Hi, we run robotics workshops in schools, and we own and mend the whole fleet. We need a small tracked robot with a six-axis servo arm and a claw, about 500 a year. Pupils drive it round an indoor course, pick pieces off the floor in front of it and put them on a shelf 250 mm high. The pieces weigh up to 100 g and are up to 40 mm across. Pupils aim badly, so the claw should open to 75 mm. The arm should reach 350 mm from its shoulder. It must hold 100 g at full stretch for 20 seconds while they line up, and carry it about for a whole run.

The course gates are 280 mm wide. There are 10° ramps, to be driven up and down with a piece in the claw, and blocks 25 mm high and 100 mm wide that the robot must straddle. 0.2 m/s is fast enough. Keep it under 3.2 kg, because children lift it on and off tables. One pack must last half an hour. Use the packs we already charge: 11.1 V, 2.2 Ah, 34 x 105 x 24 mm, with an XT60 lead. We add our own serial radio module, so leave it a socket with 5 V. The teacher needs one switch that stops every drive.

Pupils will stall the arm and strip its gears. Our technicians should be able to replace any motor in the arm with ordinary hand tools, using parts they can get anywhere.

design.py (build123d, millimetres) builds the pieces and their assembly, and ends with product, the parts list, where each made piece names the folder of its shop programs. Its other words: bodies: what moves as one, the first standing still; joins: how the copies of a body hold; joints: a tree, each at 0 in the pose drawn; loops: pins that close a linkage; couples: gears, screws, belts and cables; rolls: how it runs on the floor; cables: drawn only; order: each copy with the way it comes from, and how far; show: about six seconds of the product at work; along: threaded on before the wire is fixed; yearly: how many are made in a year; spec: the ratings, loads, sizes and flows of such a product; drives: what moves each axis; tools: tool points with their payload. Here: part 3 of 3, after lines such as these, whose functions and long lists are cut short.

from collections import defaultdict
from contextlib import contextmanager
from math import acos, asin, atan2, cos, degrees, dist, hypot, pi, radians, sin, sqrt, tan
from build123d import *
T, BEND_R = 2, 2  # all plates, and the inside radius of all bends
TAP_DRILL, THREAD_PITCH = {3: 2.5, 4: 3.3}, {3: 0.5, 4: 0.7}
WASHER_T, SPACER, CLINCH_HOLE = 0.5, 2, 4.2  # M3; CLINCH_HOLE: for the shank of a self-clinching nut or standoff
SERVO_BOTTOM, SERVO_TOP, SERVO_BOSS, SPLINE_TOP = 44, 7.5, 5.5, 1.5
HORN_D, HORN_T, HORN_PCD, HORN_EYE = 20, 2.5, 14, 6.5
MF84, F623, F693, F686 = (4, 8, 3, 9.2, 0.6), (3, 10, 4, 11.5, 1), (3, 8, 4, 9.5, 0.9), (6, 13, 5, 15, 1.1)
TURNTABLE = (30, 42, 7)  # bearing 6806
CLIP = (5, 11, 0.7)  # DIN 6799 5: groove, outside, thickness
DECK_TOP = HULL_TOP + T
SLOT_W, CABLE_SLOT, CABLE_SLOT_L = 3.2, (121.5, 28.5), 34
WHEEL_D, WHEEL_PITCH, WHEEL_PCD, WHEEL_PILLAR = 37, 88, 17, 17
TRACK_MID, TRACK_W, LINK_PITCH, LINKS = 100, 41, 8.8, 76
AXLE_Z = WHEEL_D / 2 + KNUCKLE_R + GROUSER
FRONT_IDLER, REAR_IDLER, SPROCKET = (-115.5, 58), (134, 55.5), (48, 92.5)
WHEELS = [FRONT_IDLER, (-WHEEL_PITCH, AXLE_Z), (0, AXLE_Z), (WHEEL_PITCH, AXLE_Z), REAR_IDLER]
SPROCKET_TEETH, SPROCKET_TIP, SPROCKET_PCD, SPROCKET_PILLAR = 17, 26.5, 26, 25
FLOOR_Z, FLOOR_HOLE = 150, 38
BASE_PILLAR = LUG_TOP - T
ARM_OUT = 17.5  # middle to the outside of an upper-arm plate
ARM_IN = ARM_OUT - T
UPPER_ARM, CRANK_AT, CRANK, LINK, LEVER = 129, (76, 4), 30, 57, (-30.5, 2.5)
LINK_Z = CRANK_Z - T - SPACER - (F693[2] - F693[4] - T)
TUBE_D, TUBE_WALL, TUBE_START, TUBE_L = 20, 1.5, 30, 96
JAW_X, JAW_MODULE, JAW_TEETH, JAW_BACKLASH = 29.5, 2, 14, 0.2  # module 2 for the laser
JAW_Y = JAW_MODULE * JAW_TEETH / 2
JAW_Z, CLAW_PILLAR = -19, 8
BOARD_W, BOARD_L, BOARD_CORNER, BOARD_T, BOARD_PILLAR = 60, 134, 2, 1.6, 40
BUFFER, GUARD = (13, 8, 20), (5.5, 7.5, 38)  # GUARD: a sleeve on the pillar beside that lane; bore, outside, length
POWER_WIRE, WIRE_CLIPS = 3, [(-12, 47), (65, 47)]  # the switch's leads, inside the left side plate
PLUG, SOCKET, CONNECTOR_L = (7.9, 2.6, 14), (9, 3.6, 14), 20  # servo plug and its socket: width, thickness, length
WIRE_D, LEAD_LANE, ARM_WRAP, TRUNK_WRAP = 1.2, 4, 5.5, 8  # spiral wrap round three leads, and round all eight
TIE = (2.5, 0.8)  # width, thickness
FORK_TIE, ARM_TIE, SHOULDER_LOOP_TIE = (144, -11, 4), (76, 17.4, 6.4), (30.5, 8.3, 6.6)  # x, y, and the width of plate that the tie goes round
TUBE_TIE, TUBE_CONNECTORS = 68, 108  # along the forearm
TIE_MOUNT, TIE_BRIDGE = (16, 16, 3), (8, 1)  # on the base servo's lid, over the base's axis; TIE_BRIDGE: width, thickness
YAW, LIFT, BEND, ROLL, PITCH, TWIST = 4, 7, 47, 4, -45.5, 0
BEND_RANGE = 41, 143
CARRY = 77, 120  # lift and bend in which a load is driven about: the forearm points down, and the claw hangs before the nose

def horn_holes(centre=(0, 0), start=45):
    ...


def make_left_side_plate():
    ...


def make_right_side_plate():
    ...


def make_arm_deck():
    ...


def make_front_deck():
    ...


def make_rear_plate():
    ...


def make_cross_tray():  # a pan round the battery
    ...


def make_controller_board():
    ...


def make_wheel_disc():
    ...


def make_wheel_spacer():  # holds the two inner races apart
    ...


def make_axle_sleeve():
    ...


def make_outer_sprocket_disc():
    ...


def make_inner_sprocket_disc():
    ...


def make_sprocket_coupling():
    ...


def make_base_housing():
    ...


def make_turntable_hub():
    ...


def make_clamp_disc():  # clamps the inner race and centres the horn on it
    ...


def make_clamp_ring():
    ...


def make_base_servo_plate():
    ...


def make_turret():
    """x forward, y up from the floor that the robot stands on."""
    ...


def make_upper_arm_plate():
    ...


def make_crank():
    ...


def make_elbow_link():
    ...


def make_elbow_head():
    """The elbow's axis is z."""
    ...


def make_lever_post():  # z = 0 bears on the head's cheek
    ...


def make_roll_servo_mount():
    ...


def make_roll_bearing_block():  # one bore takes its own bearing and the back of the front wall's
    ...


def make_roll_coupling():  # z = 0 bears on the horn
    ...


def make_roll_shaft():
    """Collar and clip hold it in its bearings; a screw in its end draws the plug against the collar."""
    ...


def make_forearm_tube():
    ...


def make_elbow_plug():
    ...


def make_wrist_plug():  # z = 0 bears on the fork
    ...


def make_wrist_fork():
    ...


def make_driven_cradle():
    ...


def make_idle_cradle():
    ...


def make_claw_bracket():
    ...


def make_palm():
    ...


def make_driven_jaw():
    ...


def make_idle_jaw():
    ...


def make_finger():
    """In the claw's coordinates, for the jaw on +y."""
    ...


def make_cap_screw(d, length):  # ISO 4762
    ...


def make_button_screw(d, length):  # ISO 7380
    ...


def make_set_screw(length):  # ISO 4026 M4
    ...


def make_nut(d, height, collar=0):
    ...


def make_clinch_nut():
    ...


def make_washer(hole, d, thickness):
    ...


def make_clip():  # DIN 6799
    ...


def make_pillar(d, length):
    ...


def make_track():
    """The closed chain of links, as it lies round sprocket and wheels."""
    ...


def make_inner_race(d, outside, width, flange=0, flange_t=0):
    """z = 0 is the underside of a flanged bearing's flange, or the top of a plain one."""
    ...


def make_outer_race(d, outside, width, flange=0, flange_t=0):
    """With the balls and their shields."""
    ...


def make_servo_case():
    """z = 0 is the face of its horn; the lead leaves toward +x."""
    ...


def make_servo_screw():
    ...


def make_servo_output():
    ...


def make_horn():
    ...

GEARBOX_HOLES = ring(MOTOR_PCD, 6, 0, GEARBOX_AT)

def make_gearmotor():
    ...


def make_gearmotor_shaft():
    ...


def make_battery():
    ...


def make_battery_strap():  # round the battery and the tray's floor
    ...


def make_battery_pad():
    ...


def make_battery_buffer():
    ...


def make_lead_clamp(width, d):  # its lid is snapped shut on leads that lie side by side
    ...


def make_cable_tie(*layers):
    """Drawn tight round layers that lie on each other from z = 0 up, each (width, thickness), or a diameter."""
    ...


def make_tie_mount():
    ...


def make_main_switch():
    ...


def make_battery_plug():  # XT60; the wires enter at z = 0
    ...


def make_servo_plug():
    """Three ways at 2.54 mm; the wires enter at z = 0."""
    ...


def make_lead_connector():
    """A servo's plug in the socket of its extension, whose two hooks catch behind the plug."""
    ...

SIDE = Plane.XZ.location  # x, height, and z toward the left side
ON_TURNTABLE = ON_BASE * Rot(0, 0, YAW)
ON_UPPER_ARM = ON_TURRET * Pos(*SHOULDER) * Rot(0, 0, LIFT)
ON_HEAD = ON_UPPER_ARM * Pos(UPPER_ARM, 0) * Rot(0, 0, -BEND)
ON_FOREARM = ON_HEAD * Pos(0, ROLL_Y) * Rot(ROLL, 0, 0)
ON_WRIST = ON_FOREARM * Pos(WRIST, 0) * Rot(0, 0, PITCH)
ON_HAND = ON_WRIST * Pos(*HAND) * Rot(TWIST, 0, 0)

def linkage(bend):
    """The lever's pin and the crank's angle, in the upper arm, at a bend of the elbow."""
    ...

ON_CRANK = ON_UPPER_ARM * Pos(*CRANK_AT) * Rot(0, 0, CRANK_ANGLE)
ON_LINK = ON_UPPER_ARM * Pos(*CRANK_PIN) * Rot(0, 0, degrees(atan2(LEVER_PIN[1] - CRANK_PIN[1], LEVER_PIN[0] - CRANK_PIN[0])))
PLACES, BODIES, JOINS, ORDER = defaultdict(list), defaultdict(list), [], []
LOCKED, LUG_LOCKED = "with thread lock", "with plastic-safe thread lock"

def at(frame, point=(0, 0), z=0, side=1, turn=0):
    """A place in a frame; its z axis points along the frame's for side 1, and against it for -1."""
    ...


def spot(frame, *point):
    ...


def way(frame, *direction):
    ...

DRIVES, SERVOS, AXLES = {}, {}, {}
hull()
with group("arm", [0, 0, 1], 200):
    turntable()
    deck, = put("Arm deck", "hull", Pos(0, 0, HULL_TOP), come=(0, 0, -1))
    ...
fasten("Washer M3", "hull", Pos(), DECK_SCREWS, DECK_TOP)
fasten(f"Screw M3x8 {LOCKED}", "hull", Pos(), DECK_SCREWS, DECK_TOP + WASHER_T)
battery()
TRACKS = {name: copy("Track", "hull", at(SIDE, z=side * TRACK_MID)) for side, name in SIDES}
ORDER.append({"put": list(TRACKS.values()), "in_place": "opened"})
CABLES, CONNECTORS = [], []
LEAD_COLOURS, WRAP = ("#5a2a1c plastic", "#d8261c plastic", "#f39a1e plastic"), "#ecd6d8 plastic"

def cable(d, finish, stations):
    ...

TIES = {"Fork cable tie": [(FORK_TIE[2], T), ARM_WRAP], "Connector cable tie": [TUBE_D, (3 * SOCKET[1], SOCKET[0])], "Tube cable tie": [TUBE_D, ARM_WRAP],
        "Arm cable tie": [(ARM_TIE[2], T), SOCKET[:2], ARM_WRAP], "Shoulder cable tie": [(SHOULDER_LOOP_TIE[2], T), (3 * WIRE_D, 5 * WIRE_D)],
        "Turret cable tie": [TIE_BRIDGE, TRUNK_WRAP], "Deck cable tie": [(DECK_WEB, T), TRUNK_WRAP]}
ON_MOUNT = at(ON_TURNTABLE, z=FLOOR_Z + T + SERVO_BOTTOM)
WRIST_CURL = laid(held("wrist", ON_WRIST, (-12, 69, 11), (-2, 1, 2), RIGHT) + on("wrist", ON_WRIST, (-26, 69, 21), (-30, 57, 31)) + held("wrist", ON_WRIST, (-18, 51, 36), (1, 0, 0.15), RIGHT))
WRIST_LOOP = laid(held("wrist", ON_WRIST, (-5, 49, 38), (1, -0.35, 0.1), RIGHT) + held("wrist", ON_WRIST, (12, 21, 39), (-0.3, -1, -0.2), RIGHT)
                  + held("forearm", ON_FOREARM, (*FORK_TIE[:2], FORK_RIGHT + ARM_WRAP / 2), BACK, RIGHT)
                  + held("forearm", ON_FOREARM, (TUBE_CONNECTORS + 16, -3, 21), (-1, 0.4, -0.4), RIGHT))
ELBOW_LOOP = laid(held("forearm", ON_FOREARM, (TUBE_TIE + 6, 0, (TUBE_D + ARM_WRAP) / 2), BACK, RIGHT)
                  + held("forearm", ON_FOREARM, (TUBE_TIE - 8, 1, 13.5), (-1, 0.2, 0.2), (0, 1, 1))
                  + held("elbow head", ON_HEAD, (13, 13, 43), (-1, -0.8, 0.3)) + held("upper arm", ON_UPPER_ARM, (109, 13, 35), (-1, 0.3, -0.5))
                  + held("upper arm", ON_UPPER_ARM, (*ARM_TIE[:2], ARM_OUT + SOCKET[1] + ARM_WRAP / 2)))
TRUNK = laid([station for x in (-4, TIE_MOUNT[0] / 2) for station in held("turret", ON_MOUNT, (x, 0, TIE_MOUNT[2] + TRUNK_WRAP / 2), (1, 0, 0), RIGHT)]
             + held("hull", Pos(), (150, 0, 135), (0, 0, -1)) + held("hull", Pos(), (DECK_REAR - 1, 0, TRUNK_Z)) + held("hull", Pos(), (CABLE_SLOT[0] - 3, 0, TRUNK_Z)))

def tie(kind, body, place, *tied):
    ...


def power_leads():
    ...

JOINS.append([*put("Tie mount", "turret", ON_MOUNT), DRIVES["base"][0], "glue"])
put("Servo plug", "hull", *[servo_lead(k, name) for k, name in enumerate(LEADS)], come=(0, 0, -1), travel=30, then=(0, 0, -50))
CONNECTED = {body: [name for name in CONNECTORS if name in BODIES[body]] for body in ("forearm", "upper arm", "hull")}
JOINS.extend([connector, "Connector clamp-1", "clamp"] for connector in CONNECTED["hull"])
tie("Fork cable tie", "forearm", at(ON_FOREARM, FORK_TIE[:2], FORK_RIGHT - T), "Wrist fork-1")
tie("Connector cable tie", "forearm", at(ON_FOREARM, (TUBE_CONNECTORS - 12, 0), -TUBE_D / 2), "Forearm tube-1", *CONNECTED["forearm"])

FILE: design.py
tie("Tube cable tie", "forearm", at(ON_FOREARM, (TUBE_TIE, 0), -TUBE_D / 2), "Forearm tube-1")
tie("Arm cable tie", "upper arm", at(ON_UPPER_ARM, ARM_TIE[:2], ARM_IN), "Upper arm plate-2", *CONNECTED["upper arm"])
tie("Shoulder cable tie", "upper arm", at(ON_UPPER_ARM, SHOULDER_LOOP_TIE[:2], ARM_OUT, -1), "Upper arm plate-2")
tie("Turret cable tie", "turret", at(ON_MOUNT, z=TIE_MOUNT[2] - TIE_BRIDGE[1]), "Tie mount-1")
tie("Deck cable tie", "hull", at(Pos(), (CABLE_SLOT[0], 0), DECK_TOP, -1), "Arm deck-1")
power_leads()
for wrap_d, bundle in ((4.5, WRIST_CURL), (ARM_WRAP, WRIST_LOOP), (ARM_WRAP, ELBOW_LOOP), (TRUNK_WRAP, TRUNK)):
    cable(wrap_d, WRAP, bundle)


# ---------------------------------------------------------------- the list of pieces: name, shape, and how it is had
def made(folder, material="aluminium 5052-H32", finish="#141416 anodised", **more):
    return {"folder": folder, "material": material, "finish": finish, **more}


def thread(d, start, end, point=(0, 0)):
    return {"male": False, "d": d, "pitch": THREAD_PITCH[d], "from": [*point, start], "to": [*point, end]}


def cap_screw(d, length):
    return lambda: make_cap_screw(d, length), {"bought": f"ISO4762 M{d}x{length}", "finish": "stainless steel"}


def button_screw(d, length, finish="stainless steel"):
    return lambda: make_button_screw(d, length), {"bought": f"ISO7380 M{d}x{length}", "finish": finish}


BAR = "aluminium 6061-T6"
# Name, grams, and stall torque at 6 V in N m; both take 2.5 A at stall
SERVO_TYPES = {"Servo": ("servo MG996R 6 V 11 kg cm, metal gears, with potentiometer", 55, 1.08),
               "Strong servo": ("servo DS3225 6 V 23 kg cm, metal gears, with potentiometer", 60, 2.25)}
GEARMOTOR = "DC gear motor 37GB520 12 V 100 rpm 56:1, with suppression capacitors"
PIECES = {
    **{name: (make, made(name.lower().replace(" ", "_"))) for name, make in {
        "Left side plate": make_left_side_plate, "Right side plate": make_right_side_plate, "Arm deck": make_arm_deck, "Front deck": make_front_deck,
        "Rear plate": make_rear_plate, "Cross tray": make_cross_tray, "Wheel disc": make_wheel_disc, "Outer sprocket disc": make_outer_sprocket_disc,
        "Inner sprocket disc": make_inner_sprocket_disc, "Base housing": make_base_housing,
        "Base servo plate": make_base_servo_plate, "Turret": make_turret, "Upper arm plate": make_upper_arm_plate, "Crank": make_crank, "Elbow link": make_elbow_link,
        "Elbow head": make_elbow_head, "Roll servo mount": make_roll_servo_mount, "Wrist fork": make_wrist_fork, "Driven cradle": make_driven_cradle,
        "Idle cradle": make_idle_cradle, "Claw bracket": make_claw_bracket, "Palm": make_palm, "Driven jaw": make_driven_jaw, "Idle jaw": make_idle_jaw, "Finger": make_finger}.items()},
    **{name: (make, made(name.lower().replace(" ", "_"), BAR, "aluminium")) for name, make in {
        "Wheel spacer": make_wheel_spacer, "Axle sleeve": make_axle_sleeve, "Sprocket coupling": make_sprocket_coupling, "Turntable hub": make_turntable_hub,
        "Clamp disc": make_clamp_disc, "Roll bearing block": make_roll_bearing_block, "Elbow plug": make_elbow_plug, "Wrist plug": make_wrist_plug, "Lever post": make_lever_post}.items()},
    "Clamp ring": (make_clamp_ring, made("clamp_ring", BAR)),
    "Forearm tube": (make_forearm_tube, made("forearm_tube", "aluminium 6063-T6")),
    "Roll coupling": (make_roll_coupling, made("roll_coupling", "brass C360", "brass")),
    "Roll shaft": (make_roll_shaft, made("roll_shaft", "stainless steel 303", "stainless steel")),
    "Controller board": (make_controller_board, made("controller_board", "FR4", "black plastic")),
    "Battery": (make_battery, {"bought": "lithium polymer battery 3S 11.1 V 2.2 Ah 25C, with protection board, thermistor and XT60 lead", "material": "PVC", "finish": "#202024 plastic", "grams": 185}),
    "Battery plug": (make_battery_plug, {"bought": "plug XT60, two-way, 30 A", "material": "PA6", "finish": "black plastic", "grams": 3.5}),
    "Battery strap": (make_battery_strap, {"bought": "hook-and-loop strap 10 x 200", "material": "fabric", "finish": "black fabric", "flexible": True}),
    "Battery pad": (make_battery_pad, {"bought": "self-adhesive foam pad 34 x 105 x 2", "material": "rubber", "finish": "black rubber", "grams": 1}),
    "Battery buffer": (make_battery_buffer, {"bought": "self-adhesive rubber block {} x {} x {}".format(*BUFFER), "material": "rubber", "finish": "black rubber"}),
    "Pillar sleeve": (lambda: make_washer(*GUARD), {"bought": "silicone sleeving {} x {}, {} long".format(*GUARD), "material": "silicone", "finish": "black rubber"}),
    **{name: (lambda size=size: make_lead_clamp(*size), {"bought": f"self-adhesive flat cable clamp with snap lid, {size[0] + 4} wide", "material": "PA6", "finish": "black plastic"})
       for name, size in (("Lead clamp", (len(SERVOS) * LEAD_LANE, WIRE_D)), ("Connector clamp", (2 * SOCKET[0] + LEAD_LANE, 2 * SOCKET[1])), ("Wire clip", (2 * POWER_WIRE, POWER_WIRE)))},
    **{name: (lambda layers=layers: make_cable_tie(*layers), {"bought": f"cable tie {TIE[0]} x 150", "material": "PA6", "finish": "black plastic", "flexible": True})
       for name, layers in TIES.items()},
    "Tie mount": (make_tie_mount, {"bought": "self-adhesive cable tie mount {} x {}".format(*TIE_MOUNT), "material": "PA6", "finish": "black plastic"}),
    "Main switch": (make_main_switch, {"bought": "rocker switch 12 V DC 20 A, snap-in for a 19.2 x 12.9 hole, two 4.8 tags", "material": "PA6", "finish": "black plastic", "grams": 4}),
    "Servo plug": (make_servo_plug, {"bought": "servo plug, three-way, 2.54 mm, 3 A", "material": "PA6", "finish": "black plastic"}),
    "Lead connector": (make_lead_connector, {"bought": "servo plug and latching extension socket, three-way, 3 A", "material": "PA6", "finish": "black plastic"}),
    "Track": (make_track, {"bought": f"link chain track, {TRACK_W} wide, {LINKS} moulded ABS links of {LINK_PITCH} pitch on stainless pins", "material": "ABS", "finish": "#18181a plastic", "grams": 115}),

    **{f"{kind} {part}": (make, {"bought": code, **more}) for kind, (code, grams, _) in SERVO_TYPES.items() for part, make, more in (
        ("case", make_servo_case, {"material": "ABS", "finish": "#1b1b20 plastic", "grams": grams - 2.3}),
        ("output", make_servo_output, {"material": "brass", "finish": "brass", "grams": 1.9, "threads": [thread(3, -SPLINE_TOP, -8)]}),
        ("lid screw", make_servo_screw, {"material": "steel", "finish": "zinc steel", "grams": 0.1}))},
    "Horn": (make_horn, {"bought": "servo disc horn 25T, 20 mm", "material": "aluminium", "finish": "black paint", "grams": 2.2, "threads": [thread(3, 0, -HORN_T, p) for p in horn_holes()]}),
    "Gearmotor": (make_gearmotor, {"bought": GEARMOTOR, "material": "steel", "finish": "zinc steel", "grams": 180, "threads": [thread(3, 0, -5, p) for p in GEARBOX_HOLES]}),
    "Gearmotor shaft": (make_gearmotor_shaft, {"bought": GEARMOTOR, "material": "steel", "finish": "steel", "grams": 6}),
    # Balls, cage and shields go with the outer race
    **{f"{name} {race} race": (lambda make=make, size=size: make(*size), {"bought": f"ball bearing {code} {size[0]}x{size[1]}x{size[2]}", "material": "bearing steel 100Cr6", "finish": "chrome"})
       for name, code, size in (("Wheel bearing", "MF84ZZ flanged", MF84), ("Pivot bearing", "F623ZZ flanged", F623), ("Link bearing", "F693ZZ flanged", F693),
                                ("Roll bearing", "F686ZZ flanged", F686), ("Turntable bearing", "6806ZZ", TURNTABLE))
       for race, make in (("inner", make_inner_race), ("outer", make_outer_race))},
    **{f"Screw M{d}x{n}": cap_screw(d, n) for d, n in ((3, 10), (3, 20), (4, 50))},
    **{f"Screw M{d}x{n} {LOCKED}": cap_screw(d, n) for d, n in ((3, 6), (3, 8), (3, 10), (3, 18), (3, 20), (3, 22), (4, 10))},
    **{f"Button screw M3x{n} {LOCKED}": button_screw(3, n) for n in (5, 6, 8)},
    **{f"Screw M{d}x{n} {LUG_LOCKED}": cap_screw(d, n) for d, n in ((3, 8), (3, 10), (4, 10))},
    f"Button screw M4x10 {LUG_LOCKED}": button_screw(4, 10),
    **{f"Set screw M4x{n} {LOCKED}": (lambda n=n: make_set_screw(n), {"bought": f"ISO4026 M4x{n}"}) for n in (5, 6)},
    f"Horn screw {LOCKED}": button_screw(3, 5, "blackened steel"),
    f"Horn centre screw {LOCKED}": button_screw(3, 6, "blackened steel"),
    **{f"Pillar M{d}x{n}": (lambda d=d, n=n: make_pillar(d, n), {"bought": f"hexagon standoff M{d} x {n}, female at both ends", "material": "brass", "finish": "brass", "threads": [thread(d, 0, n)]})
       for d, n in ((3, CLAW_PILLAR), (3, BASE_PILLAR), (3, WHEEL_PILLAR), (3, SPROCKET_PILLAR), (3, 31), (3, BOARD_PILLAR), (4, 28))},
    "Thin nut M3": (lambda: make_nut(3, 1.5), {"bought": "ISO4035 M3"}),
    "Nut M3": (lambda: make_nut(3, 2.4), {"bought": "ISO4032 M3"}),
    "Nut M4": (lambda: make_nut(4, 3.2), {"bought": "ISO4032 M4"}),
    "Lock nut M3": (lambda: make_nut(3, 2.4, 1.6), {"bought": "ISO10511 M3"}),
    "Lock nut M4": (lambda: make_nut(4, 3.2, 1.8), {"bought": "ISO10511 M4"}),
    "Clinch nut M3": (make_clinch_nut, {"bought": "CLINCH M3"}),
    **{f"Standoff M3x{n}": (lambda n=n: make_washer(3, CLINCH_HOLE, n), {"bought": f"STANDOFF M3x{n}"}) for n in (4, 5)},
    "Clip": (make_clip, {"bought": f"DIN6799 {CLIP[0]}"}),
    "Spacer": (lambda: make_washer(3.1, 5, SPACER), {"bought": "round spacer 3.1 x 5 x 2", "material": "aluminium", "finish": "aluminium"}),
    "Roll spacer": (lambda: make_washer(6.1, 8, 6), {"bought": "round spacer 6.1 x 8 x 6", "material": "aluminium", "finish": "aluminium"}),  # between the inner races
    "Washer M3": (lambda: make_washer(3.2, 7, WASHER_T), {"bought": "ISO7089 M3"}),
    "Washer M4": (lambda: make_washer(4.3, 9, 0.8), {"bought": "ISO7089 M4"}),
    "Wide washer M3": (lambda: make_washer(3.2, 9, 0.8), {"bought": "wide washer 3.2 x 9 x 0.8", "material": "stainless steel 304", "finish": "stainless steel"}),
    "Wide washer M4": (lambda: make_washer(4.3, 15, 1), {"bought": "wide washer 4.3 x 15 x 1", "material": "stainless steel 304", "finish": "stainless steel"}),
}


def copies(kind):
    shape = PIECES[kind][0]()
    return [shape.moved(place) for place in PLACES[kind]]


if __name__ == "__main__":
    assembly = Compound(children=[
        *copies("Left side plate"),  # Left side plate
        *copies("Right side plate"),  # Right side plate
        *copies("Arm deck"),  # Arm deck
        *copies("Front deck"),  # Front deck
        *copies("Rear plate"),  # Rear plate
        *copies("Cross tray"),  # Cross tray
        *copies("Wheel disc"),  # Wheel disc
        *copies("Outer sprocket disc"),  # Outer sprocket disc
        *copies("Inner sprocket disc"),  # Inner sprocket disc
        *copies("Base housing"),  # Base housing
        *copies("Base servo plate"),  # Base servo plate
        *copies("Turret"),  # Turret
        *copies("Upper arm plate"),  # Upper arm plate
        *copies("Crank"),  # Crank
        *copies("Elbow link"),  # Elbow link
        *copies("Elbow head"),  # Elbow head
        *copies("Roll servo mount"),  # Roll servo mount
        *copies("Wrist fork"),  # Wrist fork
        *copies("Driven cradle"),  # Driven cradle
        *copies("Idle cradle"),  # Idle cradle
        *copies("Claw bracket"),  # Claw bracket
        *copies("Palm"),  # Palm
        *copies("Driven jaw"),  # Driven jaw
        *copies("Idle jaw"),  # Idle jaw
        *copies("Finger"),  # Finger
        *copies("Wheel spacer"),  # Wheel spacer
        *copies("Axle sleeve"),  # Axle sleeve
        *copies("Sprocket coupling"),  # Sprocket coupling
        *copies("Turntable hub"),  # Turntable hub
        *copies("Clamp disc"),  # Clamp disc
        *copies("Roll bearing block"),  # Roll bearing block
        *copies("Elbow plug"),  # Elbow plug
        *copies("Wrist plug"),  # Wrist plug
        *copies("Lever post"),  # Lever post
        *copies("Clamp ring"),  # Clamp ring
        *copies("Forearm tube"),  # Forearm tube
        *copies("Roll coupling"),  # Roll coupling
        *copies("Roll shaft"),  # Roll shaft
        *copies("Controller board"),  # Controller board
        *copies("Battery"),  # Battery
        *copies("Battery plug"),  # Battery plug
        *copies("Battery strap"),  # Battery strap
        *copies("Battery pad"),  # Battery pad
        *copies("Battery buffer"),  # Battery buffer
        *copies("Pillar sleeve"),  # Pillar sleeve
        *copies("Lead clamp"),  # Lead clamp
        *copies("Connector clamp"),  # Connector clamp
        *copies("Wire clip"),  # Wire clip
        *copies("Fork cable tie"),  # Fork cable tie
        *copies("Connector cable tie"),  # Connector cable tie
        *copies("Tube cable tie"),  # Tube cable tie
        *copies("Arm cable tie"),  # Arm cable tie
        *copies("Shoulder cable tie"),  # Shoulder cable tie
        *copies("Turret cable tie"),  # Turret cable tie
        *copies("Deck cable tie"),  # Deck cable tie
        *copies("Tie mount"),  # Tie mount
        *copies("Main switch"),  # Main switch
        *copies("Servo plug"),  # Servo plug
        *copies("Lead connector"),  # Lead connector
        *copies("Track"),  # Track
        *copies("Servo case"),  # Servo case
        *copies("Servo output"),  # Servo output
        *copies("Servo lid screw"),  # Servo lid screw
        *copies("Strong servo case"),  # Strong servo case
        *copies("Strong servo output"),  # Strong servo output
        *copies("Strong servo lid screw"),  # Strong servo lid screw
        *copies("Horn"),  # Horn
        *copies("Gearmotor"),  # Gearmotor
        *copies("Gearmotor shaft"),  # Gearmotor shaft
        *copies("Wheel bearing inner race"),  # Wheel bearing inner race
        *copies("Wheel bearing outer race"),  # Wheel bearing outer race
        *copies("Pivot bearing inner race"),  # Pivot bearing inner race
        *copies("Pivot bearing outer race"),  # Pivot bearing outer race
        *copies("Link bearing inner race"),  # Link bearing inner race
        *copies("Link bearing outer race"),  # Link bearing outer race
        *copies("Roll bearing inner race"),  # Roll bearing inner race
        *copies("Roll bearing outer race"),  # Roll bearing outer race
        *copies("Turntable bearing inner race"),  # Turntable bearing inner race
        *copies("Turntable bearing outer race"),  # Turntable bearing outer race
        *copies("Screw M3x10"),  # Screw M3x10
        *copies("Screw M3x20"),  # Screw M3x20
        *copies("Screw M4x50"),  # Screw M4x50
        *copies("Screw M3x6 with thread lock"),  # Screw M3x6 with thread lock
        *copies("Screw M3x8 with thread lock"),  # Screw M3x8 with thread lock
        *copies("Screw M3x10 with thread lock"),  # Screw M3x10 with thread lock
        *copies("Screw M3x18 with thread lock"),  # Screw M3x18 with thread lock
        *copies("Screw M3x20 with thread lock"),  # Screw M3x20 with thread lock
        *copies("Screw M3x22 with thread lock"),  # Screw M3x22 with thread lock
        *copies("Screw M4x10 with thread lock"),  # Screw M4x10 with thread lock
        *copies("Button screw M3x5 with thread lock"),  # Button screw M3x5 with thread lock
        *copies("Button screw M3x6 with thread lock"),  # Button screw M3x6 with thread lock
        *copies("Button screw M3x8 with thread lock"),  # Button screw M3x8 with thread lock
        *copies("Screw M3x8 with plastic-safe thread lock"),  # Screw M3x8 with plastic-safe thread lock
        *copies("Screw M3x10 with plastic-safe thread lock"),  # Screw M3x10 with plastic-safe thread lock
        *copies("Screw M4x10 with plastic-safe thread lock"),  # Screw M4x10 with plastic-safe thread lock
        *copies("Button screw M4x10 with plastic-safe thread lock"),  # Button screw M4x10 with plastic-safe thread lock
        *copies("Set screw M4x5 with thread lock"),  # Set screw M4x5 with thread lock
        *copies("Set screw M4x6 with thread lock"),  # Set screw M4x6 with thread lock
        *copies("Horn screw with thread lock"),  # Horn screw with thread lock
        *copies("Horn centre screw with thread lock"),  # Horn centre screw with thread lock
        *copies("Pillar M3x8"),  # Pillar M3x8
        *copies("Pillar M3x13"),  # Pillar M3x13
        *copies("Pillar M3x17"),  # Pillar M3x17
        *copies("Pillar M3x25"),  # Pillar M3x25
        *copies("Pillar M3x31"),  # Pillar M3x31
        *copies("Pillar M3x40"),  # Pillar M3x40
        *copies("Pillar M4x28"),  # Pillar M4x28
        *copies("Thin nut M3"),  # Thin nut M3
        *copies("Nut M3"),  # Nut M3
        *copies("Nut M4"),  # Nut M4
        *copies("Lock nut M3"),  # Lock nut M3
        *copies("Lock nut M4"),  # Lock nut M4
        *copies("Clinch nut M3"),  # Clinch nut M3
        *copies("Standoff M3x4"),  # Standoff M3x4
        *copies("Standoff M3x5"),  # Standoff M3x5
        *copies("Clip"),  # Clip
        *copies("Spacer"),  # Spacer
        *copies("Roll spacer"),  # Roll spacer
        *copies("Washer M3"),  # Washer M3
        *copies("Washer M4"),  # Washer M4
        *copies("Wide washer M3"),  # Wide washer M3
        *copies("Wide washer M4"),  # Wide washer M4
    ])


def hinge(name, on, moves, frame, axis=(0, 0, 1), limits=None):
    joint = {"name": name, "type": "hinge", "on": on, "moves": moves, "at": spot(frame, 0, 0, 0), "axis": way(frame, *axis)}
    return {**joint, "range": limits} if limits else joint


def leverage(bend):
    """Degrees of the crank to one of the elbow, which is also the elbow's torque to the servo's."""
    return linkage(bend - 0.5)[1] - linkage(bend + 0.5)[1]


def servo_drive(joint):
    # Peak is the stall torque. Rated is a third of it, which a servo bears for good; in moves and short holds it bears half.
    # The empty arm asks less than a third in any pose. With the payload the shoulder asks 38% at full reach, and the elbow 45% with the
    # forearm level and folded; in the CARRY pose they ask 19% and 31%. The controller sums each servo's heat over the last minute from the pose,
    # with the payload while the claw is shut, and draws the arm in to CARRY when that reaches the rated heat: from cold, after 30 s at worst.
    # The shoulder has two servos that share its load; both are counted, and the left one is named
    # The elbow is stated at its worst: the torque when folded, and the speed when stretched.
    pairs = [DRIVES[name] for name in SERVOS if name in (joint, f"left {joint}", f"right {joint}")]
    fast, weak = map(leverage, BEND_RANGE) if joint == "elbow" else (1, 1)
    stall = SERVO_TYPES[pairs[0][0].split(" case")[0]][2] * len(pairs) * weak
    return {"joint": joint, "by": pairs[0], "rated": round(stall / 3, 2), "peak": round(stall, 2), "speed": round(430 / fast)}


def belted(side, k):
    """A track turns its wheels; it lies on both discs of the sprocket."""
    wheel_name, discs = f"{side} wheel {k}", [name for name in BODIES[f"{side} sprocket"] if "disc" in name]
    return {"follows": wheel_name, "drive": f"{side} track", "between": [BODIES[wheel_name][0], discs[k % 2]], "belt": TRACKS[side]}


product = {
    "name": "Tracked robot with six-axis servo arm and claw",
    "yearly": 500,
    "pieces": {name: source for name, (_, source) in PIECES.items()},
    "bodies": dict(BODIES),
    "joins": JOINS,
    # The arm's ranges are the controller's, whose program must also keep the claw off the hull and the floor.
    # The upper arm stops at upright: 45 degrees further back, the robot would tip astern on a slope of 10.
    # With the payload it stands on 22 degrees of slope ahead, 16 aside, and 15 astern when the base is turned and the claw swung back.
    # So that it stays down, the controller takes 1.2 s at least for a full swing of the shoulder, and starts the tracks at 1 m/s2 at most.
    "joints": [
        hinge("base", "hull", "turret", at(ON_TURNTABLE, z=FLOOR_Z), limits=[-90 - YAW, 90 - YAW]),
        hinge("shoulder", "turret", "upper arm", ON_UPPER_ARM, limits=[-15 - LIFT, 90 - LIFT]),
        hinge("elbow", "upper arm", "elbow head", ON_HEAD, limits=[BEND - limit for limit in BEND_RANGE[::-1]]),
        hinge("crank", "upper arm", "crank", ON_CRANK),
        hinge("link", "crank", "link", ON_LINK),
        hinge("forearm roll", "elbow head", "forearm", ON_FOREARM, (1, 0, 0), [-90 - ROLL, 90 - ROLL]),
        hinge("wrist pitch", "forearm", "wrist", ON_WRIST, limits=[-100 - PITCH, 50 - PITCH]),
        hinge("wrist roll", "wrist", "hand", ON_HAND, (1, 0, 0), [-90 - TWIST, 90 - TWIST]),
        hinge("claw", "hand", "driven jaw", at(ON_HAND, (JAW_X, JAW_Y), JAW_Z), limits=[-2, 40]),  # it runs on past shut, to take up the teeth's play and squeeze
        hinge("idle jaw", "hand", "idle jaw", at(ON_HAND, (JAW_X, -JAW_Y), JAW_Z)),
        *[hinge(f"{name} track", "hull", f"{name} sprocket", at(SIDE, SPROCKET, side * TRACK_MID)) for name, side in (("left", 1), ("right", -1))],
        *[hinge(name, "hull", name, place) for name, place in AXLES.items()],
    ],
    "loops": [{"between": ["link", "elbow head"], "at": spot(ON_LINK, LINK, 0, LINK_Z), "axis": way(ON_LINK)}],
    "couples": [{"follows": "idle jaw", "drive": "claw", "ratio": -1, "between": [JAWS[-1], JAWS[1]]},
                *[belted(side, k + 1) for side in TRACKS for k in range(len(WHEELS))]],
    "drives": [*map(servo_drive, ("base", "shoulder", "elbow", "forearm roll", "wrist pitch", "wrist roll", "claw")),
               *[{"joint": joint, "by": DRIVES[joint], "rated": 0.35, "peak": 1.4, "speed": 600} for joint in ("left track", "right track")]],  # at 12 V
    "tools": [{"on": "Finger-2", "at": spot(ON_HAND, 80, 4, JAW_Z + T + SPACER), "payload_kg": 0.1}],  # the load lies between both jaws' fingers
    # Rails. Battery, 11.1 V 2.2 Ah, 55 A: through its XT60 lead, a 20 A fuse and the 20 A main switch on the rear plate, which stops all drives.
    # With all ten motors stalled it gives 17 A; its leads and the switch's are 1.5 mm2 silicone wire.
    # The pack's protection board cuts it off when flat or shorted; its plug is reached between the decks, and goes to the charger.
    # 6 V, four rails of 8 A, converters U1 to U4, each for two servos of 2.5 A at stall; they stay off until the controller U5 enables them.
    # A: base and left shoulder, headers 1, 2. B: wrist pitch and claw, 3, 4. C: right shoulder and elbow, 5, 6. D: forearm roll and wrist roll, 7, 8.
    # 5 V, 0.1 A, regulator U6: the controller, and the buyer's radio module, which is tied to the front deck's slots and plugged in between the decks.
    # Each servo holds its own driver and potentiometer, and has a three-wire lead and an extension, down the trunk and under the arm deck.
    # Each track motor has a pair of wires to its bridge (U7 left, U8 right), limited to 2.4 A.
    "cables": CABLES,
    "order": ORDER,
    "rolls": {"along": [-1, 0, 0], "wheels": [[name, BODIES[name][0]] for name, axle in AXLES.items() if axle.position.Z < AXLE_Z + 1], "driven_by": "left wheel 3"},
    "show": [{"move": {"shoulder": 25, "elbow": 5, "wrist pitch": -20, "claw": 40, "left track": 240, "right track": 240}, "seconds": 1.2},
             {"move": {"shoulder": 4, "elbow": 0, "wrist pitch": 0}, "seconds": 0.8},
             {"move": {"claw": 6}, "seconds": 0.4},
             {"move": {"shoulder": CARRY[0] - LIFT, "elbow": BEND - CARRY[1]}, "seconds": 1.2},
             {"move": {"left track": 0, "right track": 0}, "seconds": 0.8},
             {"move": {"base": 45, "shoulder": 80, "elbow": -20, "forearm roll": 70, "wrist pitch": 45, "wrist roll": 80}, "seconds": 1.2},
             {"move": {"base": -25, "shoulder": 30, "elbow": -15, "forearm roll": -15, "wrist pitch": -10, "wrist roll": 0}, "seconds": 1.2},
             {"move": {"claw": 40}, "seconds": 0.4}],
    "spec": {"size": [None, 240, None], "grams": 2600, "volts": 11.1, "watts": 25, "run_hours": 0.5},
}
